We need a small tethered underwater inspection vehicle with a gripper, for crews who check tanks, harbour walls and ship hulls. They now send divers into places where nobody should be. Plan on 60 a year. It has to work at 300 m in fresh or salt water, with sand about. It must go through a 400 mm round tank hatch and be no longer than 750 mm with the gripper on. One person carries it, so 12 kg at most in air. Allow 200 N on whatever they grab when they snatch it out of the water.

The console and the 14 mm tether already exist. They give 330 V DC nominal (260 to 400 V) and 1 kW at most, plus an RS-485 pair with its common and a 100 ohm video pair. I want 98 N of push straight ahead, and it must also turn on the spot, go up and down, and shift sideways. The pilot needs to look at least 45 degrees up and down, with 2,000 lumens or more ahead.

The gripper should take things up to 50 mm thick, squeeze with at least 80 N at the tips, open or close within 2.5 seconds, and keep its hold when the power goes. Finds weigh up to 1 kg. If the link dies, the vehicle must come up by itself. Crews work from a van with hand tools, so a broken drive, lamp or gripper has to be swapped on deck without opening anything that must stay dry. How you build it and who makes what is up to you.

## Design

**What 300 m and a 400 mm hatch ask for**

At 300 m the water presses with 3 MPa. Everything dry must bear that, and everything else should flood. The hatch limits the cross-section, the 750 mm limits what can stand in line, and 12 kg rules out thick walls. The other load cases are 200 N on whatever is grabbed, 98 N of thrust, and a gripper that stalls on whatever it holds.

**One round hull, with the rest in the water**

A box would suit circuit boards better. But a flat wall 100 mm wide, clamped at its edges, needs about 10 mm of aluminium: 0.5 x 3 x 100² / 10² = 150 MPa. A tube of 114.3 mm with a 3.05 mm wall carries 3 x 57.15 / 3.05 = 56 MPa. Against buckling, 2.42 E (t/D)^2.5 / (L/D) gives about 9 MPa over the 246 mm between the end plugs, three times the load. So the hull is 6061 pipe, bored through.

The camera must tilt, so its window is an acrylic dome. A flat window over the same opening would be some 25 mm thick and would cut off the view up and down. The dome is 91 mm across with a 4.5 mm wall, and bears 3 x 45.5² / (45.5² - 41²) = 16 MPa in the wall, with more at its foot. It is formed hot from cast sheet. Its flange is then faced on both sides, because that thickness sets the squeeze of the seal.

The rear cap takes every connector. Its 10 mm disc spans 85 mm and sees 1.24 x 3 x 42.5² / 10² = 67 MPa, and about twice that at the edge of the middle port.

**Four equal thrusters, two of them canted**

Two thrusters 217 mm apart drive ahead and steer. One upright and one crosswise thruster could do the rest, but neither fits through the hull. Each would need a bay of about 100 mm ahead of or behind it, which makes the vehicle some 840 mm long. Two thrusters canted at 45 degrees beside the hull add no length, and press the vehicle down with 2 x 49 x 0.71 = 69 N. To lift it they run in reverse, and push less.

They have a price. Their thrust lines cross about 11 mm above the runners, far below the hull's axis at 112 mm. A sideways push therefore also rolls the vehicle: at full thrust by up to 69 N x 0.1 m = 7 N m, against some 3.5 N m of righting moment. The controls must hold sideways thrust to a fraction.

**Getting 49 N from a 76 mm propeller**

The blades sweep 33 cm² between hub and tip. For 49 N the jet leaves at √(49 / (1000 x 0.0033)) = 3.9 m/s and carries 95 W. The motor gives 0.5 N m at 3,600 rpm, which is 188 W. A pitch of 80 mm advances 4.8 m/s at that speed, which leaves room for slip. The motor runs flooded on plastic sleeve bearings, so there is no shaft seal to wear in sand.

At 240 thrusters a year, moulds pay for duct, motor base, nose cone and propellers, all in polycarbonate. A solid nozzle wall would be 10 mm thick and sink in the mould. It is split into an outer skin and a throat. The throat is moulded with the motor's base, so it stays true to the propeller.

**A frame folded at the thrusters' angle**

Skid and upper plate are 3 mm 5052 sheet, cut by laser and folded. A welded tube frame would need a bracket for every thruster and lamp; here the 45 degree folds are the brackets. A rear thruster bends its wing with 49 N x 55 mm = 2.7 N m. At the stay's holes, where 32 x 3 mm is left, that is 56 MPa. The stays carry the wings' rear ends, which are cut free of the slope.

A foam float lies on top, and steel weights hang under the keel. High lift and low weight keep the vehicle upright without any drive.

**A gripper beside the hull**

Open jaws reach 49 mm from the gripper's axis. Under the keel that would lift the whole vehicle by some 35 mm, so the gripper sits low on the left. A plate under the right rear of the skid works against its weight.

A 12 V gearmotor turns a Tr 8x1.5 screw. Current is held at 3.3 A of the 5 A stall, so torque is 1.1 x 3.3 / 5 = 0.73 N m. At 0.9 N mm per newton the rod pulls 810 N. Each jaw takes half on a 22 mm arm, and its tip is 82 mm from the pivot: 405 x 22 / 82 = 109 N. At 290 rpm the 13.5 mm stroke takes 1.9 s.

A 3 mm lead would halve that time. But its helix angle is 7.5 degrees, and good grease can bring the friction angle down to 6, so it could let go. At 1.5 mm the angle is 3.8 degrees and the screw locks. The double-row bearing has a static rating of 1.55 kN.

At full depth the water adds 3 x 70 mm² = 210 N to the rod in the closing direction. The jaws are milled acetal, with bronze liners where the pin runs.

**Power, heat and leads**

An isolated converter makes 24 V. The bus is limited to 38 A, or 912 W, which with losses fills the 1 kW. Four motors at full power would want 60 A, so the controller eases them together. The converter's loss of nearly 90 W crosses an aluminium spreader into cap and tube at 0.4 K/W, about 35 K above the water.

Converter, motor controllers, gearmotor, tilt servo, camera, LEDs, seals and wet-mate connectors are bought. The servo's 0.25 N m is ample: the camera's 22 g, centred within 14 mm of its axis, need 0.003 N m.

Each thruster, lamp and gripper has its own lead and plug on the rear cap. The plugs come in three sizes, so the gripper's 12 V plug fits no 24 V socket. Five cable ties keep the leads out of the propellers.

**Building it and opening it**

Thrusters, lamps and gripper are built on the bench. Boards, converter and camera go on a tray that is screwed to the rear cap. The clamps close round the tube, the front flange goes in, the tray slides in from behind, and two draw screws pull the cap home. The dome follows, and then a vacuum test. The hull goes on the skid and the upper plate over it, then the outside units and their leads, and float and handle last.

To swap a thruster, the crew takes out two handle screws, lifts the float, undoes four screws, cuts the ties and pulls a plug. To open the hull, they cut the two tail ties, unplug the leads, open the vent and take out the cap's locking screws; the draw screws then move to threads beside their holes and push the cap out.

**Check against the brief**

The model below does not yet have the energy store that opens the jaws when the tether is cut; this holds up its release.

- 60 a year: met by laser, brake, lathe and mill, with moulds for the thrusters' plastic parts and the float.
- 300 m: the metal allows it, with 134 MPa at the cap's port against the 240 of 6061-T6. Stress and creep at the dome's foot are to be worked out, and the whole tested in a pressure tank. Sea water reaches 1025 x 9.81 x 300 / 10⁶ = 3.02 MPa, which would leave a depth sensor of 30 bar no margin. The bought one is rated for 100 bar; it may read more coarsely. The float's foam is a grade for only 3 MPa: it must be a deeper one, whose weight is to be worked out.
- Salt and sand: the hull is anodised and has a zinc anode; the handle posts are bare and must be anodised too. Sand's wear on the thrusters' bearings and the gripper's rod seal is to be tested.
- 400 mm hatch: met; the section fits a circle of 316 mm.
- Length: met, 640 mm with the jaws part open, and about 710 mm with the gripper slid right forward in its clamp.
- Mass: met, 10.0 kg.
- 200 N on whatever is grabbed: met on the handle. Held only at its screws, its 27 x 4 mm grip sees 200 x 174 / 4 / 72 = 121 MPa; the sheet yields near 190 but is guaranteed only for 160. Missed on a rear thruster: 200 N x 55 mm makes 229 MPa at the stay's holes. A 4 mm upper plate would see 129; its weight, and grabs elsewhere, are still to be worked out.
- Supply: 260 to 400 V is met, as the converter takes 200 to 425 V. The power isn't shown yet: at 38 A the bus and the losses just fill the 1 kW, so the current limit is to be set on test.
- Data and video: the control board has a driver for each pair; to be tested with the console.
- 98 N ahead: to be tested.
- Turning, rising and diving: met. Sideways: only gently, because of the roll: 12 N x 0.1 m already heels it by some 20 degrees. Whether that will do is to be asked of the buyer.
- View: met, 60 degrees each way.
- Light: the LEDs give 3,000 lm; what leaves the windows is to be measured.
- Gripper: met, with 68 mm between the tips, 109 N, 1.9 s near the surface (not shown at 300 m: some 2.3 s to open against the water, before the seal's friction, so that is to be tested) and a screw that locks. At that depth each jaw's arm carries up to 600 N, which is to be tested. On deck the lower jaw nears the ground at 11 mm of stroke.
- 1 kg finds: missed in part. The jaws hold them with a friction of only 9.81 / (2 x 109) = 0.05, but 2 N of weight in water tips the nose by about 10 degrees. Heavier finds are hauled up on the tether. Is that enough for the buyer? Carrying them level would take ballast that moves aft, at a cost in mass and room still to be worked out.
- Coming up by itself: missed when the tether is cut while the jaws hold something. The vehicle is an estimated 0.7 N light in fresh water, to be trimmed in a tank; sea water needs 0.25 kg more ballast. Even with empty jaws that may not do: 0.7 N is 71 ml, so the foam's shrinkage at 300 m and the tether's weight in water must be worked out and added. It will not rise while it holds a find heavier than that margin, or anything fixed. So under water, but never on deck, the control board opens the jaws when the data have failed for 5 s and the power lasts. From what depth its sensor can tell water from deck is to be tested. A cut tether takes the power too, and the jaws stay shut. To open them then, though not when only the power goes, takes a small energy store in the hull: 12 V x 3.3 A x 2.3 s = 91 J, besides what the control board draws. Its circuit and its room are still to be worked out, and its weight must come off the steel ballast. Whether the console's data outlast its own supply is to be checked first: if not, a blackout looks like a cut tether, and with the store the find would be dropped. It also lists about 4 degrees to the gripper's side in fresh water, so some of the keel's steel must move to the counterweight.
- Swapping units on deck: met, though a thruster needs the float off first.

design.py (build123d, millimetres) builds the pieces and their assembly, and ends with product, the parts list, where each made piece names the folder of its shop programs. Its other words: bodies: what moves as one, the first standing still; joins: how the copies of a body hold; joints: a tree, each at 0 in the pose drawn; holds_by: the pair that keeps a setting, or hand, or load; stops: copies that meet at the end of a range; loops: pins that close a linkage; couples: gears, screws, belts and cables; cables: drawn only; order: each copy with the way it comes from, and how far; show: about six seconds of the product at work; along: threaded on before the wire is fixed; bends: pressed aside as the other moves; yearly: how many are made in a year; spec: the ratings, loads, sizes and flows of such a product; drives: what moves each axis; tools: tool points with their payload. Part 1 of 5:

FILE: design.py
"""Compact tethered inspection vehicle with gripper. X is the vehicle's left, Y runs aft from the dome ring, Z is up from the runners."""

import math
from functools import cache
from itertools import groupby
from typing import NamedTuple

from build123d import *


C45 = math.sqrt(0.5)
SIDES = (1, -1)  # left, right
PITCH = {2: 0.4, 2.5: 0.45, 3: 0.5, 4: 0.7, 5: 0.8, 6: 1, 8: 1.5, 10: 1.5, 12: 1, 16: 1.5}  # 8 is the trapezoidal Tr 8x1.5
CLEAR = {2: 2.4, 3: 3.4, 4: 4.5, 5: 5.5, 6: 6.6}
DRILL_POINT = 0.3  # height of a 118 degree point over the drill's diameter

# Pressure hull: 4 inch pipe, bored through; metric O-rings, stretched by 2% and squeezed by 19%
HULL_Z = 112
HULL_D, HULL_BORE, HULL_SEAL_D = 114.3, 108.2, 109
HULL_FRONT, HULL_REAR = 16, 318
HULL_LENGTH = HULL_REAR - HULL_FRONT
SPIGOT_D, SPIGOT_L, HULL_MOUTH_D, HULL_MOUTH_L = 108.8, 28, 110.6, 7  # in the mouth the O-rings pass the locking screws' holes untouched
HULL_CORD, HULL_GROOVE_D, HULL_GROOVE_W, HULL_GROOVES = 2.96, 104.2, 4, (10, 16.5)
CONTACT_GROOVE, CONTACT_GROOVE_W = 22.5, 3.2  # for the earth contact rings, on the dry side of the seals
LOCK_INSET, FLANGE_LOCKS, CAP_LOCKS = 5, (90, 270), (195, 345)  # locking screws of flange and cap, where a key reaches them
RING_D, RING_T, RING_PCD, RING_CLOCK = 121, 8, 112, 7
DOME_D, DOME_Y = 91, -1.5
DOME_WALL, DOME_RIM_D, DOME_RIM_T, DOME_ROOT_R, DOME_NECK_R, DOME_DRAFT, DOME_TABLE_D = 4.5, 104, 3.5, 3, 1, 3, 124
FLANGE_T, FLANGE_BORE, SPIGOT_BORE = HULL_FRONT - RING_T, 84, 90
DOME_GROOVE_D, DOME_GROOVE_W, DOME_GROOVE_DEPTH, DOME_CORD = 94, 2.7, 1.55, 2
CAP_T, CAP_POCKET_D, PORT_PCD = 10, 85, 67
PORTS = {"rear 1": 10, "gripper": 50, "vent": 90, "depth": 130, "rear -1": 170, "canted -1": 210, "lamp -1": 250, "lamp 1": 290, "canted 1": 330}
SOCKET_L, PLUG_L = 16, 40  # wet-mate sockets and their plugs, from the cap's face
SOCKET_DS = {"Thruster": 14, "Lead": 12, "Gripper": 9}  # a size for each kind of load: the gripper's 12 V plug is too small for any 24 V socket
EAR_ANGLE, EAR_R, EAR_PITCH, EAR_ROOT_R, DRAW_SCREW_L = 67.5, 62.5, 10, 4.5, 65  # two ears of the cap, in the corners of deck and skid
STUD_R, EARTH_ANGLE, ANODE_ANGLE, ANODE_D, ANODE_L, ANODE_STUD_L = 48, 150, 270, 16, 30, 7

# Hull clamps
CLAMP_FLAT, CLAMP_W, CLAMP_GAP, CLAMP_YS = 66, 30, 1, (51, 265)
LUG_X, LUG_T, LUG_SCREW_X = 74.5, 6.5, 70
CLAMP_SCREW_X, CLAMP_SCREW_Y = 17, 10

# Bent frame, 3 mm sheet
SHEET, BEND_R, K_FACTOR = 3, 4, 0.43
SPINE_TOP, SPINE_HALF, RUNNER_X, RUNNER_EDGE = HULL_Z - CLAMP_FLAT, 29, 72, 87.5
SKID_FRONT, SKID_REAR, SPINE_INSET, RUNNER_INSET = -59, 449, 60, 40
WINDOW_FRONT, WINDOW_REAR, WINDOW_FOOT, SPINE_STRIP = 113, 240, 52, 26
GRID_ROWS, GRID_Y, GRID_PITCH = (18.5, 32.5, 46.5), 259, 19.5
RUNNER_HOLE_D, RUNNER_HOLE_X, RUNNER_HOLE_Y, RUNNER_PITCH, RUNNER_HOLES = 4, 82.5, -1, 19.3, 21
DECK_UNDER = HULL_Z + CLAMP_FLAT
DECK_TOP, DECK_HALF, DECK_FRONT, DECK_REAR = DECK_UNDER + SHEET, 29, 8, 385
SLOPE_L, WING_L, WING_FRONT, WING_REAR, VALLEY_FRONT = 45, 41, -42, 362, -13
VALLEY_X, VALLEY_Z = DECK_HALF + SLOPE_L * C45, DECK_TOP - SLOPE_L * C45
VALLEY_REAR, TABS, TAB_DROP = 97, ((135, 247), (323, DECK_REAR)), 13
STAY_Y, STAY_W, STAY_PITCH, STAY_WING_S, STAY_SLOPE_S, STAY_EDGE = 299, 36, 18, 14, 24, 7  # angles that carry the wings' rear ends
STAY_CLEAR_D = 3.6  # ISO 273 coarse for M3: a stay's screws lie on both sides of a bend
HANDLE_W, HANDLE_T, HANDLE_R, HANDLE_TOP, HANDLE_FOOT = 27, 4, 6, 268, 234  # of thicker sheet than the frame, and bent wider
HANDLE_FRONT, HANDLE_KNEES, HANDLE_REAR, HANDLE_ANGLES = 106, (149, 274), 297, (55, 85)
POST_D, POST_YS = 12, (115, 289)
KEEL_W, KEEL_T, KEEL_FRONT, KEEL_SCREW_YS, ANCHOR_D = 25, 6, 44, (85, 211, 370), 9
WEIGHT_L, WEIGHT_T, WEIGHT_YS, WEIGHT_PITCH, WEIGHT_WASHER = 96, 5, (160, 262), 42, (5.5, 18, 0, 2)
TAIL_WEIGHT_L, TAIL_WEIGHT_SCREW_Y, ANCHOR_Y = 66, 405, SKID_REAR - 14
COUNTERWEIGHT_W, COUNTERWEIGHT_FROM, COUNTERWEIGHT_COLUMN = 32, 9, 3  # a plate under the first row of the right grid, against the gripper's weight

# Float, in rings from below: height at the corners, rise and bulge of the sides, half width, front, hollow of the front, rear, corner size
FLOAT_RINGS = [(165, 0, 2, 77, 42, 6, 392, 14), (171, 0, 2, 84.5, 9, 9, 405, 14), (178, 1, 3, 91.5, -10, 10.5, 420, 14), (190, 5, 6.5, 99, -20.5, 10, 440, 14), (199, 9, 8.5, 102, -22, 8.5, 449, 16),
               (206, 10, 8.5, 99.5, -16.5, 8.5, 446, 18), (212, 10.5, 8, 90.5, 1, 7, 432, 24), (220, 7, 6, 73, 41, 3, 395, 30), (228.5, 3, 4, 51, 78, 0, 343, 30), (HANDLE_FOOT, 0, 4, 26, 102, 0, 303, 20)]
FLOAT_FLARE, FLOAT_KICK = 0.5, 0.2  # the stern is wider and higher than the bow by these parts of the rise
FOAM_DENSITY = 0.35  # a closed-cell grade for 3 MPa
FLOAT_GAP, FLOAT_CHANNEL_R, HEAD_POCKET_D, HEAD_POCKET_DEPTH = 2.2, 10.5, 10, 3

# Lamps
LAMP_S, LAMP_OUT, LAMP_Y = 36, 22, -46  # up the wing, out from its underside, front of the body
LAMP_D, LAMP_L, LAMP_RIM_D, LAMP_RIM_L, LAMP_PCD, LAMP_WINDOW_T, LAMP_CAP_L = 37, 28, 39, 3, 32, 8, 10
WINDOW_NOTCH_W, WINDOW_NOTCH_DEPTH = 7.4, 3.5
LED_BORE, LED_DEPTH, LED_T, DRIVER_BORE, LAMP_WALL, LAMP_SPIGOT_L = 21, 7, 1.6, 18, 5, 6
REFLECTOR_PLAY, SOLDER_ROOM_D, SOLDER_ROOM = 0.3, 18, 1.5
LAMP_GROOVE_D, LAMP_GROOVE_W, LAMP_GROOVE_DEPTH, LAMP_CORD = 25.5, 1.9, 1.15, 1.5
LAMP_SCREWS, LAMP_SWING, LAMP_WIRE_X = (9.5, 24), 35, -6.5
SADDLE_W, SADDLE_FROM = 14, 4

# Thrusters, moulded in polycarbonate: z runs with the jet from the duct's inlet, the mounting pad faces +x; sections are (radius, z)
DRAFT = 1
DUCT_L, DUCT_R, DUCT_THROAT, DUCT_MOUTH, DUCT_LIP_R, ARM_Z, STRUT_Z = 44, 49, 39, 46, 2.4, 8, 39
DUCT_OUTSIDE = [(DUCT_R, ARM_Z), (48.3, 22), (45.3, DUCT_L)]
DUCT_INSIDE, DUCT_EXIT, SEAT_L = [(42.6, STRUT_Z), (44.6, 26)], 43.8, 12  # the taper of its mouth seats the motor base
LINER_L, LINER_FLARE, LINER_R, LINER_LIP, LINER_SEAM, BELL_R = 34, 40.5, 42.2, 2.4, 0.3, 5.5  # the throat is moulded with the motor base, so that no wall is over 4
PAD_X, PAD_Z, PAD_PITCH, PAD_W = 52, 27, 19, 28  # four M3 on a 19 mm square
PAD_WALL, PAD_BOSS_D, PAD_DRAIN_W, INSERT_D, INSERT_DEPTHS = 2.2, 8, 6, 4, {-1: 5.6, 1: 7.6}
PAD_S = 12.7  # middle of the pads, up the wing
REAR_INLET_Y, CANTED_Y = 322, 202
HUB_D, HUB_WALL, BASE_FROM, BASE_TO, NOSE_TIP, TAIL_FROM, TAIL_TIP = 40, 2.2, -8, 9, -38, 38, 67
ARM_ROWS = [(HUB_D / 2, 0.5, 7.5, 7.5, 4), (34, 7, 4.6, 4.6, 3.4), (36.5, ARM_Z, 4.5, 4.5, 5.2), (40.2, ARM_Z, 4.5, 4.5, 5.6)]  # radius, z of the thickest line, length before and behind it, thickness
STRUT_ROWS = [(HUB_D / 2, 41.5, 3, 7, 3), (42.6, STRUT_Z, 3.5, 4.2, 2.8)]
ARM_SCREW_R, ARM_SCREW_L, TAPPING_D, TAPPING_PILOT, TAPPING_CLEAR, TAPPING_HEAD = 49.8, 13, 2.9, 2.3, 3.2, 5.5
TOWER_W, TOWER_CORE = 9, (1.4, 5.8)  # on the back of the throat, for each arm's screw
BOSS_PLAN, BOSS_PROFILE = [(5, 2, 2), (5.5, ARM_Z), (4, 32)], [(46.5, 2), (49.7, 2, 1.5), (ARM_SCREW_R, ARM_Z), (49.6, 15, 10), (46.5, 32)]  # round an arm's screw, faired into the duct
NOSE_SCREW_R, NOSE_SEAT, NOSE_POCKET_D, THRUSTER_LEAD_R, THRUSTER_LEAD_D = 13.5, 4, 6.2, 14, 6.3
BASE_WEB, BASE_TUBE_D, BASE_BOSS_D, BASE_BOSS_L, RIB_T = 2.8, 13, 6, 10.5, 1.6
VENT_D, BASE_VENTS = 1.5, (45, 135, 180, 225, 315)  # both cones flood and drain through their tips
STATOR_D, STATOR_BORE, STATOR_SEAT_D, STATOR_FROM, STATOR_TO = 27, 11.1, 10.8, 11, 27.5
BUSH_BORE, BUSH_D, BUSH_L, BUSH_FLANGE, BUSH_GRIP, BEARING_TUBE_TO = 5, 7, 5, 11, 0.05, 28  # ISO 3547 flanged bush, pressed lightly into a reamed seat
MAGNET_RING_D, MAGNET_RING_BORE, MAGNET_FROM, ROTOR_FROM, ROTOR_STEP, ROTOR_TO = 35, 32, 11.5, 29.1, 32.5, 34  # the ring clears the stator's boss even with a bush's flange worn away
COLLAR_D, COLLAR_L, END_PLAY = 10, 6, 0.1  # DIN 705
FLUSH_D, FLUSH_R, FLUSH_ANGLES = 4, 12, (45, 90, 135, 225, 270, 315)  # through hub and propeller: the jet draws water along the stator, and air and sand go out
PROP_D, PROP_FROM, PROP_TO, PROP_SCREW_R, PROP_BORE, PROP_PLAY, PROP_END_D = 76, 10, 37, 10, 7.5, 0.3, 39.2
BLADES, BLADE_PITCH, BLADE_Z, BLADE_CLOCK, BLADE_EDGE = 3, 80, 28, 68, 0.8
BLADE_ROWS = [(19.2, -60, 3.5, 3), (24, -45, 0.5, 2.5), (29, -33, -1, 2.1), (34, -24.5, -1.5, 1.8), (39, -18.5, -1.5, 1.5)]  # radius, angles of the leading and the trailing edge, thickness

# Gripper
GRIP_X, GRIP_Z, GRIP_D, GRIP_BORE = 74, 46, 36, 30
GRIP_NOSE_Y, GRIP_NOSE_L, GRIP_CAP_Y, GRIP_CAP_D, GRIP_CAP_L = -86, 10, 100, 40, 16
GRIP_TUBE_Y = GRIP_NOSE_Y + GRIP_NOSE_L
GRIP_THREAD, GRIP_SEAL_D, GRIP_GROOVE_D, GRIP_GROOVE_W, GRIP_CORD, FINE_PITCH = 33, 30.4, 27.6, 2.4, 1.78, 1  # AS568-023 O-rings, which pass under the thread
NOSE_GROOVE, CAP_GROOVES, GRIP_SPIGOT_L = 12, (11.5, 15.5), 19.5
GRIP_MOUTH_D, GRIP_LOCK_Z, GRIP_LOCK_ROOT, GRIP_LOCK_W, GRIP_LOCKS = 32, 4, 28, 3.2, (180, 270)  # set screws that hold the pushed-in cap by a groove
SLEEVE_D, SLEEVE_L, CHAMBER_FROM = 27.6, 89, 24.5
ROD_BORE, ROD_D, GLAND_D, GLAND_L, STROKE = 9.5, 9.45, 15.6, 4.4, 13.5  # gland of an AS568-204 X-ring
NUT_BORE, NUT_D, NUT_L, NUT_Y, KEY_Z, NUT_TAP_DEPTH = 18, 17.93, 38, -48, 12, 24
BUFFER_BORE, BUFFER_D, BUFFER_T, BUFFER_ROOM_D, BUFFER_ROOM = 10, 14, 3, 15.5, 2.4  # they stall the motor before metal meets metal
LEAD_D, LEAD_TIP_Y, LEAD_HEAD_D, LEAD_HEAD_L = 8, -33, 14.5, 8.5
LEAD = PITCH[LEAD_D]
THRUST_BORE, THRUST_D, THRUST_W = 12, 21, 7  # double-row angular-contact bearing 3801
THRUST_Y = GRIP_NOSE_Y + SLEEVE_L
MOUNT_D, MOUNT_SEAT_D, MOUNT_SOCKET, MOUNT_BODY, MOUNT_FLOOR = 29, 24, 15, 10.5, 3
MOUNT_SCREW_Z, MOUNT_SCREWS = -10.5, (60, 180, 300)
MOTOR_Y, MOTOR_D, MOTOR_L, MOTOR_PITCH, MOTOR_SHAFT_D, MOTOR_SHAFT_L = THRUST_Y + MOUNT_BODY + MOUNT_FLOOR, 25, 52, 17, 4, 12
GRIP_BOARD_D, MOTOR_TAG_X, BOARD_T, GRIP_PLUG_PITCH = 28.5, 10, 1.6, 3
CARRIER_D, CARRIER_T, CARRIER_W, CARRIER_H, CARRIER_L, FORK_GAP, FORK_IN, FORK_OUT = 38, 5, 22, 46, 27, 14, 17, 29.5
CARRIER_PILOT, CARRIER_SCREWS = 0.8, (6.5, 11)
PIVOT_Y, PIVOT_Z, PIVOT_D, PIN_D = -107.5, 22, 5, 5
CLEVIS_W, CLEVIS_H, CLEVIS_GAP, CLEVIS_L, CLEVIS_BASE = 20, 13, 12, 16.5, 6.5
CLEVIS_GROOVE_Z, CLEVIS_GROOVE_W, CLEVIS_GROOVE_DEPTH = 4.5, 3, 0.5  # across both cheeks, for a thin spanner
EDGE_R = 1  # round the sides of clevis and jaws
JAW_T, JAW_ARM_T, JAW_BOSS_R, JAW_RELIEF_R, PRONG_W, PRONG_FROM = 13.7, 5.7, 7, 12, 4.6, 56
JAW_ARM_R, JAW_ARM_Y, JAW_WAIST, LINER_W, LINER_GRIP = 9, -24.5, (-3.8, -13), 7.5, 0.02  # the arm's end, and the bronze liner of its slot
JAW_BACK, JAW_BITE = ((15, -72), 80.5), ((33, -85), 68)  # centre and radius of the outer and the toothed edge, from the pivot
JAW_TIP, JAW_WINDOW = 76.5, (((19.5, -4.4), 8), ((50, -9.7), 3.9))
TOOTH_FROM, TOOTH_PITCH, TOOTH_DEPTH, TEETH = 14.5, 3.1, 1.3, 19
SLOT_END = math.hypot(PIVOT_Z, STROKE)
DECK_STROKE = 11  # while the vehicle stands on its runners, the lower jaw opens this far before it nears the ground
GRIP_CLAMP_Y, GRIP_CLAMP_L, GRIP_CLAMP_HALF, GRIP_CLAMP_TOP, GRIP_CLAMP_CORNER, GRIP_CLAMP_PITCH, SLIT = 19, 26, 23, 26.5, 15, 16, 1.5
GRIP_CLAMP_BASE = (GRIP_X + GRIP_Z - SPINE_HALF - SPINE_TOP) * C45
GRIP_CLAMP_S = (GRIP_X - GRIP_Z - SPINE_HALF + SPINE_TOP) * C45  # down the skid's side
GRIP_CLAMP_BORE = GRIP_D + 0.05  # for drawn tube
HINGE_Y, HINGE_WALL, HINGE_RELIEF_W = -12, 2.5, 6.4  # a relief from the bore lets the clamp's upper half swing
THUMB_N, THUMB_SEAT, THUMB_D, THUMB_HEAD_L, THUMB_NECK_D, THUMB_NECK_L, COIN_SLOT = 21.5, 9, 14, 11, 9, 17, 1.5
THUMB_THREAD, THUMB_STUD_L, THUMB_STUD_IN = 4, 25, 7

# Camera head of 2 mm sheet, and electronics; heights from the hull's axis
THIN, THIN_R, THIN_K = 2, 2, 0.38
TILT_Y, TILT_RANGE, CAMERA_W, CAMERA_FRAME, CAMERA_L, LENS_L, CAMERA_BACK, CAMERA_PITCH = 3, 60, 28, 2, 10, 21, 7, 18
CRADLE_HALF, CRADLE_H, CRADLE_EARS = 18, 26, (4.5, 9)  # half the tip of the pivot's ear and of the servo's
CHEEK_X, BRACKET_Y, BRACKET_TOP, TILT_ARM_TOP, TILT_ARM_W, TILT_EYE_R = 27, 30, 19, 13.5, 8.5, 4
BRACKET_BAR, BRACKET_WINDOW, BRACKET_FOOT, BRACKET_SCREWS = 7, 19, (15, 14), (10, 39)
SERVO_L, SERVO_W, SERVO_H, SERVO_NOSE, SERVO_PITCH, HORN_R, HORN_T = 23.5, 8, 16.5, 5.5, 29, 6.5, 2
SERVO_MID = SERVO_L / 2 - SERVO_NOSE
TILT_PIN_D, TILT_PIN_L, TILT_SPACER_L = 3, 12, 8  # the spacer keeps the horn on its spline
SHELF_TOP, SHELF_HALF, SHELF_FRONT, SHELF_REAR, SHELF_TAB = -15, 33, 9.5, 21.5, (7.5, 9)
UPRIGHT_X, UPRIGHT_W, UPRIGHT_FOOT, UPRIGHT_SCREW_ZS = 19, 8, -36.5, (-28.5, -33)
LOWER_Y, LOWER_R, STEM_HALF, HORN_X, HORN_Z, CRESCENT_Z = 20, SPIGOT_BORE / 2 - 0.4, 4.5, 16.5, -20.5, -30.5
LOWER_SCREWS = [(0, -27), *[(side * 11, -38) for side in SIDES]]
TRAY_UNDER, TRAY_HALF, TRAY_FRONT_HALF, TRAY_EAR_W, TRAY_SCREW_X = -11, 51.5, 21, 10.6, 46.2
TRAY_TOP, TRAY_FRONT, TRAY_REAR = TRAY_UNDER + SHEET, LOWER_Y + THIN, HULL_REAR - SPIGOT_L
BRICK_Y, BRICK, BRICK_PITCH, BRICK_PIN_L = 205.5, (61, 117, 12.7), (50.8, 106.7), 5  # full-brick format; its output lies aft, 200 from the compass
BRICK_PINS = [(-9, -1, 2), (0, -1, 1), (9, -1, 2), (-12, 1, 3), (-4, 1, 1), (4, 1, 1), (12, 1, 3)]  # x, end and diameter of +in, enable, -in, +out, +sense, -sense, -out
SPREADER_HALF, SPREADER_REACH, SPREADER_LEAD_IN, SPREADER_PLAY = 35, 72.5, (6, 1.5), 0.1
SPREADER_SCREW_X, SPREADER_FOOT, SPREADER_POCKET, PROBE_NOTCH, POCKET_R = 15, 26, (13.5, 46, 12.5), (18.5, 9), 3.1  # its foot on the cap, and the pockets for its two screws
DRAIN_W, DRAIN_DEPTH = 6, 3  # bilge water passes under the spreader
SPREADER_FROM, SPREADER_TO, SEATED_R = BRICK_Y - SPREADER_REACH, TRAY_REAR, HULL_BORE / 2 - SPREADER_PLAY
SPREADER_L, SPREADER_SCREW_Z, TRAY_END = SPREADER_TO - SPREADER_FROM, -math.sqrt(STUD_R ** 2 - SPREADER_SCREW_X ** 2), BRICK_Y + SPREADER_REACH
HANGER_X, HANGER_YS, HANGER_L, HANGER_TOP_L = 21, (SPREADER_FROM + 6.5, TRAY_END - 6.5), 15, 8  # spacers under and over the input board
HANGERS = [(side * HANGER_X, y) for y in HANGER_YS for side in SIDES]
INPUT_TOP = TRAY_UNDER - HANGER_TOP_L
SPREADER_TOP = INPUT_TOP - BOARD_T - HANGER_L
TAG_T, TAG_L, TAG_BARREL_D = 0.6, 11, 3.4  # earth lug
PROBE, REAR_PROBE_Z, FRONT_PROBE_Z, TONGUE_HALF, TONGUE_DROP = (12, 3, 6), -49, -39.5, 14.5, 42  # leak probes: in the spreader's notch, and on the tray's tongue for when the nose is down
CONTROL_Y, CONTROL, POWER_Y, POWER, INPUT, BOARD_INSET, BOARD_LIFT = 77, (92, 62), 163, (92, 102), (84, 216), 4, 6
INPUT_Y = TRAY_END - INPUT[1] / 2
FRONT_HANGERS = [(side * (INPUT[0] / 2 - 5), INPUT_Y - INPUT[1] / 2 + 5) for side in SIDES]  # they carry the input board's front end
BUS_X, BUS_Y, BUS_PITCH, BUS_WINDOW, GROMMET_WALL = 21, 220.6, 7.2, (11, 14, 4), 0.8  # where the 24 V pair rises through the tray
ESC_Y, ESC, ESC_XS, ESC_PITCH = 250, (17, 34, 10), (-30, -12, 12, 30), 42
CONTROL_PLUGS = {"link": (-26, 25.5), "tether": (-41, 4), "motors": (14, 25.5), "rear leak": (31, 25.5), "front leak": (41, -6), "depth": (41, 6), "servo": (-26, -26), "camera": (-10, -26)}
POWER_PLUGS = {"bus": (BUS_X, 23), "link": (-24, -45), "gripper": (24, -44), "lamp 1": (41, -24), "lamp -1": (-41, -24), **{f"motor {k}": (x, 45) for k, x in enumerate(ESC_XS)}}
INPUT_PLUG, INPUT_PLUG_PITCH, INPUT_PLUG_H = (-27, -70), 7.62, 5  # it lies flat, with its mouth aft
LEAD_WIRE_D, CORES_D, JACKET_SEAT, PLUG_H = 4.5, 2.8, 3, 2  # a lamp's or the gripper's lead, its three bare cores, and where its jacket ends in the penetrator
NYLON_WASHERS = {3: (3.2, 7, 0, 0.5), 4: (4.3, 9, 0, 0.8), 5: (5.3, 10, 0, 1)}
WASHER_T = {size: ring[3] for size, ring in NYLON_WASHERS.items()}

# Cable ties: no outer lead has the free length to reach a propeller
LONG_TIE, SHORT_TIE, TIE_HEAD = (4.8, 1.3), (2.5, 1.1), 3.5  # width and thickness of the strap; height of the head
HULL_TIE_Y, HULL_TIE_HEAD = 175, -15
REAR_TIE_Y, REAR_TIE_HEAD, LOOP_TIE_Y, LOOP_TIE_S, TAIL_TIE_Y = 305, 10, 89, 18, GRID_Y + 6 * GRID_PITCH
TIE_SLOT, SPINE_SLOT, SPINE_SLOT_X, GRID_SQUARE = (7, 3), (7, 3.2), 15, (6.4, 7.2, 1.8)
LEAD_DS = {"rear": THRUSTER_LEAD_D, "canted": THRUSTER_LEAD_D, "gripper": LEAD_WIRE_D, "lamp": LEAD_WIRE_D}
HULL_LANES = {"rear": -31, "canted": -37.5, "gripper": -43, "lamp": -47.5}  # the angle at which each lead lies on the hull
TAIL_LANES = {"rear": (35.5, -2), "canted": (30.4, 2.2), "gripper": (24.8, 2.25), "lamp": (20.2, 2.25)}  # where each lies on the skid's knee, from the middle of the spine


class Bore(NamedTuple):
    """A drilled hole. tap: its thread, to tap_depth (through, if 0). sink: diameter of a 90 degree countersink."""
    at: tuple
    along: tuple
    d: float
    depth: float
    tap: float = 0
    tap_depth: float = 0
    sink: float = 0
    reamed: bool = False


def tapped(at, along, size, depth, through=False):
    core = round((size - PITCH[size]) * 20 - 0.4) / 20
    return Bore(at, along, core, depth if through else round(depth + 2 * PITCH[size], 1), size, 0 if through else depth)


def bored(holes):
    """The room that these holes take."""
    rooms = []
    for h in holes:
        wide = h.tap or h.d
        mouth = [(h.sink, -1), (h.sink, 0), (wide, (h.sink - wide) / 2)] if h.sink else [(wide, -1)]
        end = [(wide, h.tap_depth), (h.d, h.tap_depth), (h.d, h.depth)] if h.tap_depth else [(wide, h.depth)]
        room = Solid.revolve(half_section([(0, -1), *mouth, *end, (0, h.depth + DRILL_POINT * h.d)]), 360, Axis.Z)
        rooms.append(room.moved(Plane(h.at, z_dir=h.along).location))
    return rooms


def outline(points):
    """A face through corners (x, y) or (x, y, radius)."""
    corners = []
    for before, (x, y, *radius), after in zip([points[-1], *points], points, [*points[1:], points[0]]):
        at = Vector(x, y)
        back, on = (Vector(*before[:2]) - at).normalized(), (Vector(*after[:2]) - at).normalized()
        half = math.radians(back.get_angle(on)) / 2
        r = radius[0] if radius else 0
        corners.append((at + back * (r / math.tan(half)), at + (back + on).normalized() * (r / math.sin(half) - r), at + on * (r / math.tan(half))) if r else (at, None, at))
    edges = []
    for (start, crest, end), following in zip(corners, [*corners[1:], corners[0]]):
        if crest is not None:
            edges.append(Edge.make_three_point_arc(start, crest, end))
        if (following[0] - end).length > 1e-6:
            edges.append(Edge.make_line(end, following[0]))
    face = Face(Wire(edges))
    return face if face.normal_at().Z > 0 else -face


def both_sides(half):
    """The corners of a symmetric outline, from those at positive x."""
    return [*half, *[(-x, *rest) for x, *rest in reversed(half)]]


def half_section(points):
    """Half the section of a round piece, through (diameter, z)."""
    return Plane.XZ * outline([(d / 2, *rest) for d, *rest in points])


def polar(r, angle):
    return r * math.cos(math.radians(angle)), r * math.sin(math.radians(angle))


def bend_radius(thick):
    return {THIN: THIN_R, SHEET: BEND_R, HANDLE_T: HANDLE_R}[thick]


def allowance(angle, thick=SHEET):
    return math.radians(abs(angle)) * (bend_radius(thick) + (THIN_K if thick == THIN else K_FACTOR) * thick)


def setback(angle, radius):
    return radius * math.tan(math.radians(abs(angle)) / 2)


def folded(flat, thick, bends):
    """The blank, folded about the panel that holds the origin. Each bend is (from, to, angle), with its flange on the left."""
    radius = bend_radius(thick)
    zones = []
    for a, b, angle in bends:
        run, width = Vector(*b) - Vector(*a), allowance(angle, thick)
        frame = Plane((Vector(*a) + Vector(*b)) / 2, x_dir=run, z_dir=(0, 0, 1)).location
        zones.append((Face.make_rect(run.length, width).moved(frame), frame, width, angle))
    panels = list(Compound(flat.cut(*[z[0] for z in zones]).faces()).faces())
    base = min(panels, key=lambda p: p.distance_to((0, 0, 0)))
    panels.remove(base)
    queue, solids = [(base, Location())], []
    for panel, place in queue:
        solids.append(Solid.extrude(panel, (0, 0, thick)).moved(place))
        for zone in [z for z in zones if panel.distance_to(z[0]) < 1e-5]:
            zones.remove(zone)
            band, frame, width, angle = zone
            centre = thick + radius if angle > 0 else -radius
            for strip in Compound(flat.intersect(band).faces()).faces():
                box = strip.moved(frame.inverse()).bounding_box()
                section = Face.make_rect(box.size.X, thick, Plane((box.center().X, -width / 2, thick / 2), x_dir=(1, 0, 0), z_dir=(0, 1, 0)))
                solids.append(Solid.revolve(section, abs(angle), Axis((0, -width / 2, centre), (angle, 0, 0))).moved(place * frame))
            turn = frame * Pos(0, -width / 2, centre) * Rot(angle, 0, 0) * Pos(0, -width / 2, -centre) * frame.inverse()
            for flange in [p for p in panels if p.distance_to(band) < 1e-5]:
                panels.remove(flange)
                queue.append((flange, place * turn))
    return solids[0].fuse(*solids[1:]).clean()


def lengthwise(x, y0, y1, angle):
    """The same bend on both sides of a symmetric blank."""
    return [((x, y1), (x, y0), angle), ((-x, y0), (-x, y1), angle)]


def on_wing(side, y, s, out=0.0):
    """A point s up the wing from its valley, and out from its upper face."""
    return Vector(side * (VALLEY_X + (s + out) * C45), y, VALLEY_Z + (s - out) * C45)


def facing(at, way, x_dir=None):
    return Plane(at, x_dir=x_dir, z_dir=way).location


# ---- Frame and float

SKID_KNEE = SPINE_HALF - setback(45, BEND_R + SHEET) + allowance(45) / 2
SKID_APEX = SKID_KNEE + allowance(45) / 2 - setback(45, BEND_R + SHEET)  # where s = 0 lies in the blank
SKID_SIDE = (RUNNER_X - SPINE_HALF) / C45
SKID_ANKLE = SKID_APEX + SKID_SIDE - setback(45, BEND_R) + allowance(45) / 2
SKID_RUNNER = SKID_ANKLE + allowance(45) / 2 - setback(45, BEND_R) - RUNNER_X  # added to x along the runner
SKID_BENDS = [*lengthwise(SKID_ANKLE, SKID_FRONT, SKID_REAR, 45), *lengthwise(SKID_KNEE, SKID_FRONT, SKID_REAR, -45)]
CLAMP_SCREWS = [(side * CLAMP_SCREW_X, y + end * CLAMP_SCREW_Y) for y in CLAMP_YS for side in SIDES for end in SIDES]


def flat_skid():
    horn, ankle, edge = SKID_APEX + 5, allowance(45) / 2 + 0.5, SKID_RUNNER + RUNNER_EDGE
    end = [(horn, SPINE_INSET, 1.5), (horn, -3.7, 3), (SKID_ANKLE - ankle, RUNNER_INSET), (SKID_ANKLE + ankle + 4, RUNNER_INSET, 4), (edge, RUNNER_INSET + 9, 4)]
    half = [(x, SKID_FRONT + y, *r) for x, y, *r in end] + [(x, SKID_REAR - y, *r) for x, y, *r in reversed(end)]
    foot, grid = SKID_APEX + WINDOW_FOOT, []
    for row, s in enumerate(GRID_ROWS):
        for column in range(-15, 9):
            y, reach = GRID_Y + column * GRID_PITCH, RUNNER_INSET * s / SKID_SIDE + 10
            if SKID_FRONT + reach < y < SKID_REAR - reach and not WINDOW_FRONT - 8 < y < WINDOW_REAR + 8 and abs(y - GRIP_CLAMP_Y) > 10:
                grid.append((SKID_APEX + s, y, (row + column) % 2 == 0))
    with BuildSketch() as flat:
        add(outline(both_sides(half)))
        for side in SIDES:
            add(outline([(side * SPINE_STRIP / 2, WINDOW_FRONT, 6), (side * foot, WINDOW_FRONT, 10), (side * foot, WINDOW_REAR, 10), (side * SPINE_STRIP / 2, WINDOW_REAR, 6)]), mode=Mode.SUBTRACT)
            with Locations(*[(side * x, y) for x, y, square in grid if square]):
                RectangleRounded(*GRID_SQUARE, mode=Mode.SUBTRACT)
            with Locations(*[(side * x, y) for x, y, square in grid if not square]):
                SlotOverall(7, 3.2, mode=Mode.SUBTRACT)
            with Locations(*[(side * (SKID_APEX + GRIP_CLAMP_S + end * GRIP_CLAMP_PITCH / 2), GRIP_CLAMP_Y) for end in SIDES]):
                Circle(CLEAR[5] / 2, mode=Mode.SUBTRACT)
            with Locations(*[(side * (SKID_RUNNER + RUNNER_HOLE_X), RUNNER_HOLE_Y + k * RUNNER_PITCH) for k in range(RUNNER_HOLES)]):
                Circle(RUNNER_HOLE_D / 2, mode=Mode.SUBTRACT)
        with Locations(*CLAMP_SCREWS):
            Circle(CLEAR[4] / 2, mode=Mode.SUBTRACT)
        with Locations(*[(0, y) for y in KEEL_SCREW_YS]):
            Circle(CLEAR[5] / 2, mode=Mode.SUBTRACT)
        with Locations((0, 18), (0, 34), *[(side * SPINE_SLOT_X, y) for y in (14, TAIL_TIE_Y) for side in SIDES]):  # slots for cable ties
            SlotOverall(*SPINE_SLOT, mode=Mode.SUBTRACT)
    return flat.face()


def make_skid():
    with BuildPart() as skid:
        add(folded(flat_skid(), SHEET, SKID_BENDS))
    return skid.part


DECK_KNEE = DECK_HALF - setback(45, BEND_R + SHEET) + allowance(45) / 2
DECK_VALLEY = DECK_KNEE + allowance(45) / 2 + SLOPE_L - setback(45, BEND_R + SHEET) - BEND_R + allowance(90) / 2
WING_APEX = DECK_VALLEY + allowance(90) / 2 - BEND_R  # where s = 0 lies in the blank
SLOPE_APEX = 2 * DECK_VALLEY - WING_APEX
DECK_BENDS = [*lengthwise(DECK_VALLEY, VALLEY_FRONT - 1, VALLEY_REAR + 1, 90), *lengthwise(DECK_KNEE, VALLEY_FRONT, DECK_REAR + 1, -45)]
PAD_CORNERS = [(a * PAD_PITCH / 2, b * PAD_PITCH / 2) for a in SIDES for b in SIDES]
PAD_SCREWS = [(y + a, PAD_S + b) for y in (CANTED_Y, REAR_INLET_Y + PAD_Z) for a, b in PAD_CORNERS]


def flat_upper_plate():
    knee, valley, top = DECK_KNEE + allowance(45) / 2 + 0.5, DECK_VALLEY - allowance(90) / 2 - 0.5, WING_APEX + WING_L
    root, tab = WING_APEX + BEND_R + 1.5, WING_APEX - TAB_DROP
    gap = tab - SHEET
    (tab_from, tab_to), (last_from, _) = TABS
    half = [(knee, DECK_FRONT), (valley, VALLEY_FRONT), (root, VALLEY_FRONT, 1), (root, WING_FRONT - 2, 12), (top, WING_FRONT, 3), (top, WING_REAR, 5),
            (top - 18, DECK_REAR, 5), (tab, DECK_REAR, 3), (tab, last_from, 3), (root, last_from, 1.5), (root, tab_to, 1.5), (tab, tab_to, 3),
            (tab, tab_from, 3), (root, tab_from, 1.5), (root, VALLEY_REAR, 1.5), (gap, VALLEY_REAR, 1.5), (gap, DECK_REAR, 3)]
    with BuildSketch() as flat:
        add(outline(both_sides(half)))
        for side in SIDES:
            with Locations(*[(side * (WING_APEX + s), y) for y, s in PAD_SCREWS]):
                Circle(CLEAR[3] / 2, mode=Mode.SUBTRACT)
            with Locations(*[(side * x, STAY_Y + end * STAY_PITCH / 2) for x in (WING_APEX + STAY_WING_S, SLOPE_APEX - STAY_SLOPE_S) for end in SIDES]):
                Circle(STAY_CLEAR_D / 2, mode=Mode.SUBTRACT)
            for screw, pivot in (LAMP_SCREWS, LAMP_SCREWS[::-1]):  # the lamp is aimed by swinging it about either screw
                swing = [polar(screw - pivot, part * LAMP_SWING) for part in (0, 0.5, 1)]
                SlotArc(Edge.make_three_point_arc(*[(side * (WING_APEX + LAMP_S - abs(down)), LAMP_Y + pivot + aft) for aft, down in swing]), CLEAR[3], mode=Mode.SUBTRACT)
            with Locations((side * (WING_APEX + 19), -29)):
                RectangleRounded(4, 16, 1, mode=Mode.SUBTRACT)
            with Locations((side * (WING_APEX + 9), 146)):
                SlotOverall(17, 3, mode=Mode.SUBTRACT)
            with Locations(*[(side * (WING_APEX + s), y) for y, s in ((84, 14), (157, 6), (168, 16))], *[(side * (SLOPE_APEX - LOOP_TIE_S + end * (LEAD_WIRE_D + TIE_SLOT[1]) / 2), LOOP_TIE_Y) for end in SIDES]):
                SlotOverall(*TIE_SLOT, rotation=90, mode=Mode.SUBTRACT)
        with Locations(*CLAMP_SCREWS):
            Circle(CLEAR[4] / 2, mode=Mode.SUBTRACT)
        with Locations(*[(0, y) for y in POST_YS]):
            Circle(CLEAR[6] / 2, mode=Mode.SUBTRACT)
    return flat.face()


def make_upper_plate():
    with BuildPart() as plate:
        add(folded(flat_upper_plate(), SHEET, DECK_BENDS))
    return plate.part


STAY_INSIDE = STAY_WING_S + SHEET
STAY_BEND = STAY_INSIDE - BEND_R + allowance(90) / 2
STAY_BENDS = [((-STAY_W, STAY_BEND), (STAY_W, STAY_BEND), 90)]
STAY_HOLES = [tapped((end * STAY_PITCH / 2, y, z), way, 3, SHEET + 1, True) for y, z, way in ((0, SHEET, (0, 0, -1)), (STAY_INSIDE, 2 * SHEET + STAY_SLOPE_S, (0, 1, 0))) for end in SIDES]


def flat_wing_stay():
    """About its two screws in the wing."""
    return outline(both_sides([(STAY_W / 2, -STAY_EDGE, 3), (STAY_W / 2, 2 * STAY_BEND - STAY_WING_S + STAY_SLOPE_S + STAY_EDGE, 3)]))


def make_wing_stay():
    with BuildPart() as stay:
        add(folded(flat_wing_stay(), SHEET, STAY_BENDS))
        add(bored(STAY_HOLES), mode=Mode.SUBTRACT)
    return stay.part


HANDLE_Y = sum(HANDLE_KNEES) / 2


def handle_leg(end):
    """Along the blank from the middle of the grip: knee, ankle, screw and end of the front (0) or rear (1) leg."""
    angle, rise, grip = HANDLE_ANGLES[end], HANDLE_TOP - HANDLE_FOOT - HANDLE_T, HANDLE_KNEES[1] - HANDLE_Y
    outer, inner, bend = setback(angle, HANDLE_R + HANDLE_T), setback(angle, HANDLE_R), allowance(angle, HANDLE_T)
    knee = grip - outer + bend / 2
    ankle = knee + bend + rise / math.sin(math.radians(angle)) - outer - inner
    foot = ankle + bend / 2 - inner - grip - rise / math.tan(math.radians(angle))
    return knee, ankle, foot + abs(POST_YS[end] - HANDLE_Y), foot + abs((HANDLE_FRONT, HANDLE_REAR)[end] - HANDLE_Y)


HANDLE_BENDS = [((-way * HANDLE_W, way * handle_leg(end)[k]), (way * HANDLE_W, way * handle_leg(end)[k]), fold * HANDLE_ANGLES[end])
                for k, fold in ((1, 1), (0, -1)) for end, way in ((0, -1), (1, 1))]


def flat_handle():
    with BuildSketch() as flat:
        add(outline(both_sides([(HANDLE_W / 2, -handle_leg(0)[3], 2), (HANDLE_W / 2, handle_leg(1)[3], 2)])))
        with Locations((0, -handle_leg(0)[2]), (0, handle_leg(1)[2])):
            Circle(CLEAR[6] / 2, mode=Mode.SUBTRACT)
    return flat.face()


def make_handle():
    with BuildPart() as handle:
        add(folded(flat_handle(), HANDLE_T, HANDLE_BENDS))
    return handle.part


POST_L = HANDLE_FOOT - DECK_TOP
POST_OUTSIDE = [(POST_D - 1, 0), (POST_D, 0.5), (POST_D, POST_L - 0.5), (POST_D - 1, POST_L)]
POST_HOLES = [tapped((0, 0, 0), (0, 0, 1), 6, 15), tapped((0, 0, POST_L), (0, 0, -1), 6, 15)]


def turned(outside, inside=()):
    """The half section between an outer and an inner profile, both listed with z rising."""
    return half_section([*outside, *reversed(inside or [(0, outside[0][1]), (0, outside[-1][1])])])


def make_handle_post():
    with BuildPart() as post:
        revolve(turned(POST_OUTSIDE), Axis.Z)
        add(bored(POST_HOLES), mode=Mode.SUBTRACT)
    return post.part


WEIGHT_SCREW_YS = [*[y + end * WEIGHT_PITCH / 2 for y in WEIGHT_YS for end in SIDES], TAIL_WEIGHT_SCREW_Y]
KEEL_HOLES = [tapped((0, y, KEEL_T), (0, 0, -1), 5, KEEL_T + 2, True) for y in (*KEEL_SCREW_YS, *WEIGHT_SCREW_YS)]


def flat_keel():
    with BuildSketch() as flat:
        add(outline(both_sides([(KEEL_W / 2, KEEL_FRONT, 3), (KEEL_W / 2, SKID_REAR, 5)])))
        with Locations((0, ANCHOR_Y)):  # takes the shackle of the tether's grip
            Circle(ANCHOR_D / 2, mode=Mode.SUBTRACT)
    return flat.face()


def make_keel():
    with BuildPart() as keel:
        extrude(flat_keel(), KEEL_T)
        add(bored(KEEL_HOLES), mode=Mode.SUBTRACT)
    return keel.part


def flat_trim_weight():
    with BuildSketch() as flat:
        RectangleRounded(KEEL_W, WEIGHT_L, 3)
        with GridLocations(0, WEIGHT_PITCH, 1, 2):
            Circle(CLEAR[5] / 2, mode=Mode.SUBTRACT)
    return flat.face()


def make_trim_weight():
    with BuildPart() as weight:
        extrude(flat_trim_weight(), WEIGHT_T)
    return weight.part


def flat_tail_weight():
    """About its screw. It doubles the keel's end, and the shackle passes both."""
    rear = SKID_REAR - TAIL_WEIGHT_SCREW_Y
    with BuildSketch() as flat:
        add(outline(both_sides([(KEEL_W / 2, rear - TAIL_WEIGHT_L, 3), (KEEL_W / 2, rear, 5)])))
        Circle(CLEAR[5] / 2, mode=Mode.SUBTRACT)
        with Locations((0, ANCHOR_Y - TAIL_WEIGHT_SCREW_Y)):
            Circle(ANCHOR_D / 2, mode=Mode.SUBTRACT)
    return flat.face()


def make_tail_weight():
    with BuildPart() as weight:
        extrude(flat_tail_weight(), WEIGHT_T)
    return weight.part


COUNTERWEIGHT_SCREWS = [(0, end * GRID_PITCH) for end in SIDES]


def flat_counterweight():
    """About its screws; x runs up the skid's side."""
    with BuildSketch() as flat:
        with Locations((GRID_ROWS[0] - COUNTERWEIGHT_FROM - COUNTERWEIGHT_W / 2, 0)):
            RectangleRounded(COUNTERWEIGHT_W, WEIGHT_L, 3)
        with Locations(*COUNTERWEIGHT_SCREWS):
            Circle(CLEAR[6] / 2, mode=Mode.SUBTRACT)
    return flat.face()


def make_counterweight():
    with BuildPart() as weight:
        extrude(flat_counterweight(), WEIGHT_T)
    return weight.part


LUG_TOP, LUG_ROOT_R = CLAMP_GAP / 2 + LUG_T, 1
DRAW_POINT, JACK_POINT = [polar(math.hypot(EAR_R, EAR_PITCH / 2), EAR_ANGLE + math.degrees(math.atan2(way * EAR_PITCH / 2, EAR_R))) for way in (-1, 1)]
CLAMP_HOLES = [*[tapped((side * CLAMP_SCREW_X, CLAMP_FLAT, end * CLAMP_SCREW_Y), (0, -1, 0), 4, 8.2) for side in SIDES for end in SIDES],
               *[Bore((LUG_SCREW_X, CLAMP_GAP / 2, end * CLAMP_SCREW_Y), (0, 1, 0), CLEAR[3], LUG_T + 0.5) for end in SIDES],
               *[tapped((-LUG_SCREW_X, CLAMP_GAP / 2, end * CLAMP_SCREW_Y), (0, 1, 0), 3, LUG_T + 1.5, True) for end in SIDES],
               tapped((*DRAW_POINT, -CLAMP_W / 2), (0, 0, 1), 5, 17.5)]


def profile_hull_clamp():
    corner = CLAMP_FLAT * math.tan(math.radians(22.5))
    with BuildSketch() as profile:
        add(outline(both_sides([(LUG_X, CLAMP_GAP / 2), (LUG_X, LUG_TOP), (CLAMP_FLAT, LUG_TOP, LUG_ROOT_R), (CLAMP_FLAT, corner), (corner, CLAMP_FLAT, BEND_R)])))
        Circle(HULL_D / 2, mode=Mode.SUBTRACT)
    return profile.face()


def make_hull_clamp():
    with BuildPart() as clamp:
        extrude(profile_hull_clamp(), CLAMP_W / 2, both=True)
        add(bored(CLAMP_HOLES), mode=Mode.SUBTRACT)
    return clamp.part


def parabola(start, pole, end, spans):
    steps = [k / spans for k in range(spans + 1)]
    return Edge.make_spline([start * (1 - t) ** 2 + pole * (2 * t * (1 - t)) + end * t ** 2 for t in steps], [(pole - start) * 2, (end - pole) * 2], parameters=steps, scale=False)

def float_ring(z, rise, bulge, half, front, hollow, rear, corner):
    """Three bowed sides, a straight stern and four rounded corners."""
    middle = (front + rear) / 2
    left = [Vector(half, front, z), Vector(half + 2 * bulge, middle, z + 2 * rise), Vector(half + FLOAT_FLARE * rise, rear, z + FLOAT_KICK * rise)]
    poles = [*left, Vector(0, rear, left[2].Z), *[Vector(-p.X, p.Y, p.Z) for p in reversed(left)], Vector(0, front + 2 * hollow, z)]
    beside = lambda k, way: poles[k % 8] + (poles[(k + way) % 8] - poles[k % 8]).normalized() * corner
    return Wire([edge for k in range(0, 8, 2) for edge in (parabola(beside(k, -1), poles[k], beside(k, 1), 6), parabola(beside(k, 1), poles[k + 1], beside(k + 2, -1), 8 if k % 4 else 24))])


def evened(rows, count):
    """Rows on curves that pass through the given ones and never overshoot them."""
    steps = [math.sqrt(math.hypot(b[0] - a[0], max(abs(v - u) for u, v in zip(a[1:], b[1:])))) for a, b in zip(rows, rows[1:])]
    rates = [[(v - u) / h for u, v in zip(a, b)] for a, b, h in zip(rows, rows[1:], steps)]
    slopes = [rates[0], *([2 * p * q / (p + q) if p * q > 0 else 0 for p, q in zip(a, b)] for a, b in zip(rates, rates[1:])), rates[-1]]
    out = []
    for i in range(count):
        s, k = i * sum(steps) / (count - 1), 0
        while k < len(steps) - 1 and s > steps[k]:
            s, k = s - steps[k], k + 1
        t, h = s / steps[k], steps[k]
        out.append([(1 + 2 * t) * (1 - t) ** 2 * a + t * (1 - t) ** 2 * h * p + t * t * (3 - 2 * t) * b + t * t * (t - 1) * h * q for a, b, p, q in zip(rows[k], rows[k + 1], slopes[k], slopes[k + 1])])
    return out


def float_skin():
    return Solid.make_loft([float_ring(*row) for row in evened(FLOAT_RINGS, 30)])


def float_channel():
    """Half the underside across the float, (x, z, radius): it lies on the deck, clears the wings and their screw heads, and laps their edges."""
    valley, ledge = on_wing(1, 0, FLOAT_GAP, -FLOAT_GAP), on_wing(1, 0, WING_L - 1, -FLOAT_GAP)
    return [(DECK_HALF + FLOAT_GAP / C45, DECK_TOP, FLOAT_CHANNEL_R), (valley.X, valley.Z), (ledge.X, ledge.Z, FLOAT_CHANNEL_R), (ledge.X + 40, ledge.Z)]


FLOAT_HOLES = [Bore((0, y, HANDLE_FOOT), (0, 0, -1), POST_D + 0.5, POST_L + 1) for y in POST_YS]


def make_float():
    channel = float_channel()
    with BuildPart() as foam:
        add(float_skin())
        with BuildSketch(Plane.XZ):
            add(outline(both_sides([*channel, (channel[-1][0], HULL_Z)])))
        extrude(amount=500, both=True, mode=Mode.SUBTRACT)
        with Locations(*[(x, y, DECK_TOP) for x, y in CLAMP_SCREWS]):
            Cylinder(HEAD_POCKET_D / 2, 2 * HEAD_POCKET_DEPTH, mode=Mode.SUBTRACT)
        add(bored(FLOAT_HOLES), mode=Mode.SUBTRACT)
    return foam.part


# ---- Pressure hull: each piece's z runs aft, except in the rear cap and the dome

def grooved(d, root, starts, width):
    """Profile points of O-ring grooves in a diameter."""
    return [point for z in starts for point in ((d, z), (root, z), (root, z + width), (d, z + width))]


def two_ended(end, length):
    return [*end, *[(d, length - z) for d, z in reversed(end)]]


def radial(d, z, angles):
    """Mouth and direction of holes toward the axis."""
    return [((*polar(d / 2, angle), z), (*[round(v, 6) for v in polar(-1, angle)], 0)) for angle in angles]


SPIGOT_PILOT_D = HULL_MOUTH_D - 0.2
HULL_TUBE_END = [(HULL_MOUTH_D + 1.2, 0), (HULL_MOUTH_D, 1.7), (HULL_MOUTH_D, HULL_MOUTH_L), (HULL_SEAL_D, HULL_MOUTH_L + 2.2), (HULL_SEAL_D, SPIGOT_L + 0.5), (HULL_BORE, SPIGOT_L + 2)]
HULL_TUBE_HOLES = [Bore(at, way, CLEAR[3], 4) for at, way in (*radial(HULL_D, LOCK_INSET, FLANGE_LOCKS), *radial(HULL_D, HULL_LENGTH - LOCK_INSET, [-angle for angle in CAP_LOCKS]))]


def make_hull_tube():
    with BuildPart() as tube:
        revolve(turned([(HULL_D, 0), (HULL_D, HULL_LENGTH)], two_ended(HULL_TUBE_END, HULL_LENGTH)), Axis.Z)
        add(bored(HULL_TUBE_HOLES), mode=Mode.SUBTRACT)
    return tube.part


def spigot(grooves):
    """The plug that enters the tube, from its shoulder at z = 0."""
    cut = [*grooved(SPIGOT_D, HULL_GROOVE_D, HULL_GROOVES, HULL_GROOVE_W), *grooved(SPIGOT_D, HULL_GROOVE_D, [CONTACT_GROOVE], CONTACT_GROOVE_W)] if grooves else []
    return [(SPIGOT_PILOT_D, 0), (SPIGOT_PILOT_D, HULL_MOUTH_L - 0.2), (SPIGOT_D, HULL_MOUTH_L + 1), *cut, (SPIGOT_D, SPIGOT_L - 1.5), (SPIGOT_D - 1.2, SPIGOT_L)]


RING_SCREWS = [polar(RING_PCD / 2, 60 * k - RING_CLOCK) for k in range(6)]
FLANGE_LOCK_HOLES, CAP_LOCK_HOLES = [[tapped(at, way, 3, 6.4) for at, way in radial(SPIGOT_PILOT_D, LOCK_INSET, angles)] for angles in (FLANGE_LOCKS, CAP_LOCKS)]
FLANGE_RIM = [(RING_D - 1, -FLANGE_T), (RING_D, 0.5 - FLANGE_T), (RING_D, -2), (RING_D - 4, 0)]
FLANGE_INSIDE = [(FLANGE_BORE + 1, -FLANGE_T), (FLANGE_BORE, 0.5 - FLANGE_T), (FLANGE_BORE, 0), (SPIGOT_BORE, 4), (SPIGOT_BORE, SPIGOT_L - 1), (SPIGOT_BORE + 2, SPIGOT_L)]
FLANGE_HOLES = [tapped((x, y, -FLANGE_T), (0, 0, 1), 3, FLANGE_T + 1.5, True) for x, y in RING_SCREWS]


def make_front_flange():
    with BuildPart() as flange:
        revolve(turned([*FLANGE_RIM, *spigot(True)], FLANGE_INSIDE), Axis.Z)
        with BuildSketch(Plane.XY.offset(-FLANGE_T)):
            Circle((DOME_GROOVE_D + DOME_GROOVE_W) / 2)
            Circle((DOME_GROOVE_D - DOME_GROOVE_W) / 2, mode=Mode.SUBTRACT)
        extrude(amount=DOME_GROOVE_DEPTH, mode=Mode.SUBTRACT)
        add(bored([*FLANGE_HOLES, *FLANGE_LOCK_HOLES]), mode=Mode.SUBTRACT)
    return flange.part


CAP_BLANK_D = 2 * EAR_R + EAR_PITCH + 1
CAP_RIM = [(CAP_BLANK_D, -CAP_T), (CAP_BLANK_D, 0)]
CAP_INSIDE = [(0, -CAP_T), (0, 0), (CAP_POCKET_D, 0), (CAP_POCKET_D, SPIGOT_L - 0.5), (CAP_POCKET_D + 1, SPIGOT_L)]
CAP_PORT_HOLES = [tapped((0, 0, -CAP_T), (0, 0, 1), 16, CAP_T + 3.5, True), *[tapped((*polar(PORT_PCD / 2, a), -CAP_T), (0, 0, 1), 10, CAP_T + 3.5, True) for a in PORTS.values()]]
CAP_TRAY_HOLES = [tapped((side * TRAY_SCREW_X, 0, SPIGOT_L), (0, 0, -1), 3, 7.5) for side in SIDES]
CAP_SPREADER_HOLES = [tapped((side * SPREADER_SCREW_X, SPREADER_SCREW_Z, SPIGOT_L), (0, 0, -1), 4, 10.5) for side in SIDES]
CAP_EARTH_HOLE, CAP_ANODE_HOLE = tapped((*polar(STUD_R, EARTH_ANGLE), SPIGOT_L), (0, 0, -1), 3, 7.5), tapped((*polar(STUD_R, ANODE_ANGLE), -CAP_T), (0, 0, 1), 6, ANODE_STUD_L + 1.5)
CAP_DRAW_HOLES = [Bore((side * DRAW_POINT[0], side * DRAW_POINT[1], -CAP_T), (0, 0, 1), CLEAR[5], CAP_T + 1) for side in SIDES]
CAP_JACK_HOLES = [tapped((side * JACK_POINT[0], side * JACK_POINT[1], -CAP_T), (0, 0, 1), 5, CAP_T + 2, True) for side in SIDES]


def profile_rear_cap():
    with BuildSketch() as rim:
        Circle(HULL_D / 2)
        RectangleRounded(2 * EAR_R + EAR_PITCH, 2 * EAR_PITCH, EAR_PITCH / 2, rotation=EAR_ANGLE)
        fillet(rim.vertices().filter_by(lambda v: abs(math.hypot(v.X, v.Y) - HULL_D / 2) < 1e-6 and abs(v.Y) > 1), EAR_ROOT_R)
    return rim.face()


def make_rear_cap():
    """Its z runs forward. The two draw screws pull it home against the rear clamp. For service the tube stays in its clamps: with the tail ties cut, the leads unplugged, the vent open
    and the locking screws out, the draw screws are moved to the ears' threads and jack cap and tray 17 aft, clear of the seals."""
    with BuildPart() as cap:
        revolve(turned([*CAP_RIM, *spigot(True)], CAP_INSIDE), Axis.Z)
        extrude(profile_rear_cap(), SPIGOT_L, both=True, mode=Mode.INTERSECT)
        add(bored([*CAP_PORT_HOLES, *CAP_TRAY_HOLES, *CAP_SPREADER_HOLES, CAP_EARTH_HOLE, CAP_ANODE_HOLE, *CAP_DRAW_HOLES, *CAP_JACK_HOLES, *CAP_LOCK_HOLES]), mode=Mode.SUBTRACT)
    return cap.part


DOME_SKIRT, DOME_BORE, RING_BORE = RING_T - DOME_Y, DOME_D - 2 * DOME_WALL, DOME_D + 1.6
DOME_RIM_TOP = DOME_RIM_T - DOME_SKIRT
DOME_STOCK = (DOME_WALL - DOME_RIM_T) / 2  # on each face of the formed flange
DOME_FORMED = -DOME_SKIRT - DOME_STOCK  # the flange's underside, before it is faced


def dome_room(r, fillet_r=0):
    """The half section of a sphere on a drafted skirt that stands on the forming table."""
    knee, table = polar(r, DOME_DRAFT), DOME_TABLE_D / 2
    foot = (knee[0] + slope(knee[1] - DOME_FORMED, DOME_DRAFT), DOME_FORMED)
    with BuildSketch(Plane.XZ) as room:
        with BuildLine():
            CenterArc((0, 0), r, DOME_DRAFT, 90 - DOME_DRAFT)
            Polyline(knee, foot, (table, DOME_FORMED), (table, DOME_FORMED - DOME_WALL), (0, DOME_FORMED - DOME_WALL), (0, r))
        make_face()
        if fillet_r:
            fillet(room.vertices().sort_by_distance(foot)[0], fillet_r)
    return room.sketch


def make_dome():
    """About its centre of curvature; z runs forward. It is formed hot from cast sheet, and its flange is faced on both sides, since its thickness sets the seal's squeeze. It bears 16 MPa of compression at 30 bar."""
    with BuildPart() as dome:
        revolve(dome_room(DOME_D / 2), Axis.Z)
        revolve(turned([(DOME_RIM_D, -DOME_SKIRT), (DOME_RIM_D, DOME_RIM_TOP)]), Axis.Z)
        fillet(dome.edges().filter_by(GeomType.CIRCLE).filter_by_position(Axis.Z, DOME_RIM_TOP - 0.1, DOME_RIM_TOP + 0.1).sort_by(SortBy.RADIUS)[0], DOME_NECK_R)
        revolve(dome_room(DOME_BORE / 2, DOME_ROOT_R), Axis.Z, mode=Mode.SUBTRACT)
        split(bisect_by=Plane.XY.offset(-DOME_SKIRT))
    return dome.part


RING_OUTSIDE = [(RING_D - 2, 0), (RING_D, 1), (RING_D, RING_T - 0.5), (RING_D - 1, RING_T)]
RING_INSIDE = [(RING_BORE + 1.4, 0), (RING_BORE, 0.7), (RING_BORE, RING_T - DOME_RIM_T - 0.5), (RING_BORE + 1, RING_T - DOME_RIM_T), (DOME_RIM_D + 0.3, RING_T - DOME_RIM_T), (DOME_RIM_D + 0.3, RING_T - 0.5), (DOME_RIM_D + 1.3, RING_T)]
RING_HOLES = [Bore((x, y, 0), (0, 0, 1), CLEAR[3], RING_T + 1) for x, y in RING_SCREWS]


def make_dome_ring():
    with BuildPart() as ring:
        revolve(turned(RING_OUTSIDE, RING_INSIDE), Axis.Z)
        add(bored(RING_HOLES), mode=Mode.SUBTRACT)
    return ring.part


# ---- Chassis, boards and camera head

CORNER, TRAY_CORNER = allowance(90, THIN) / 2 - THIN_R, allowance(90) / 2 - BEND_R  # from the inside face of a square flange to its bend line


def corners(size, y=0.0, inset=0.0):
    return [(a * (size[0] / 2 - inset), y + b * (size[1] / 2 - inset)) for a in SIDES for b in SIDES]
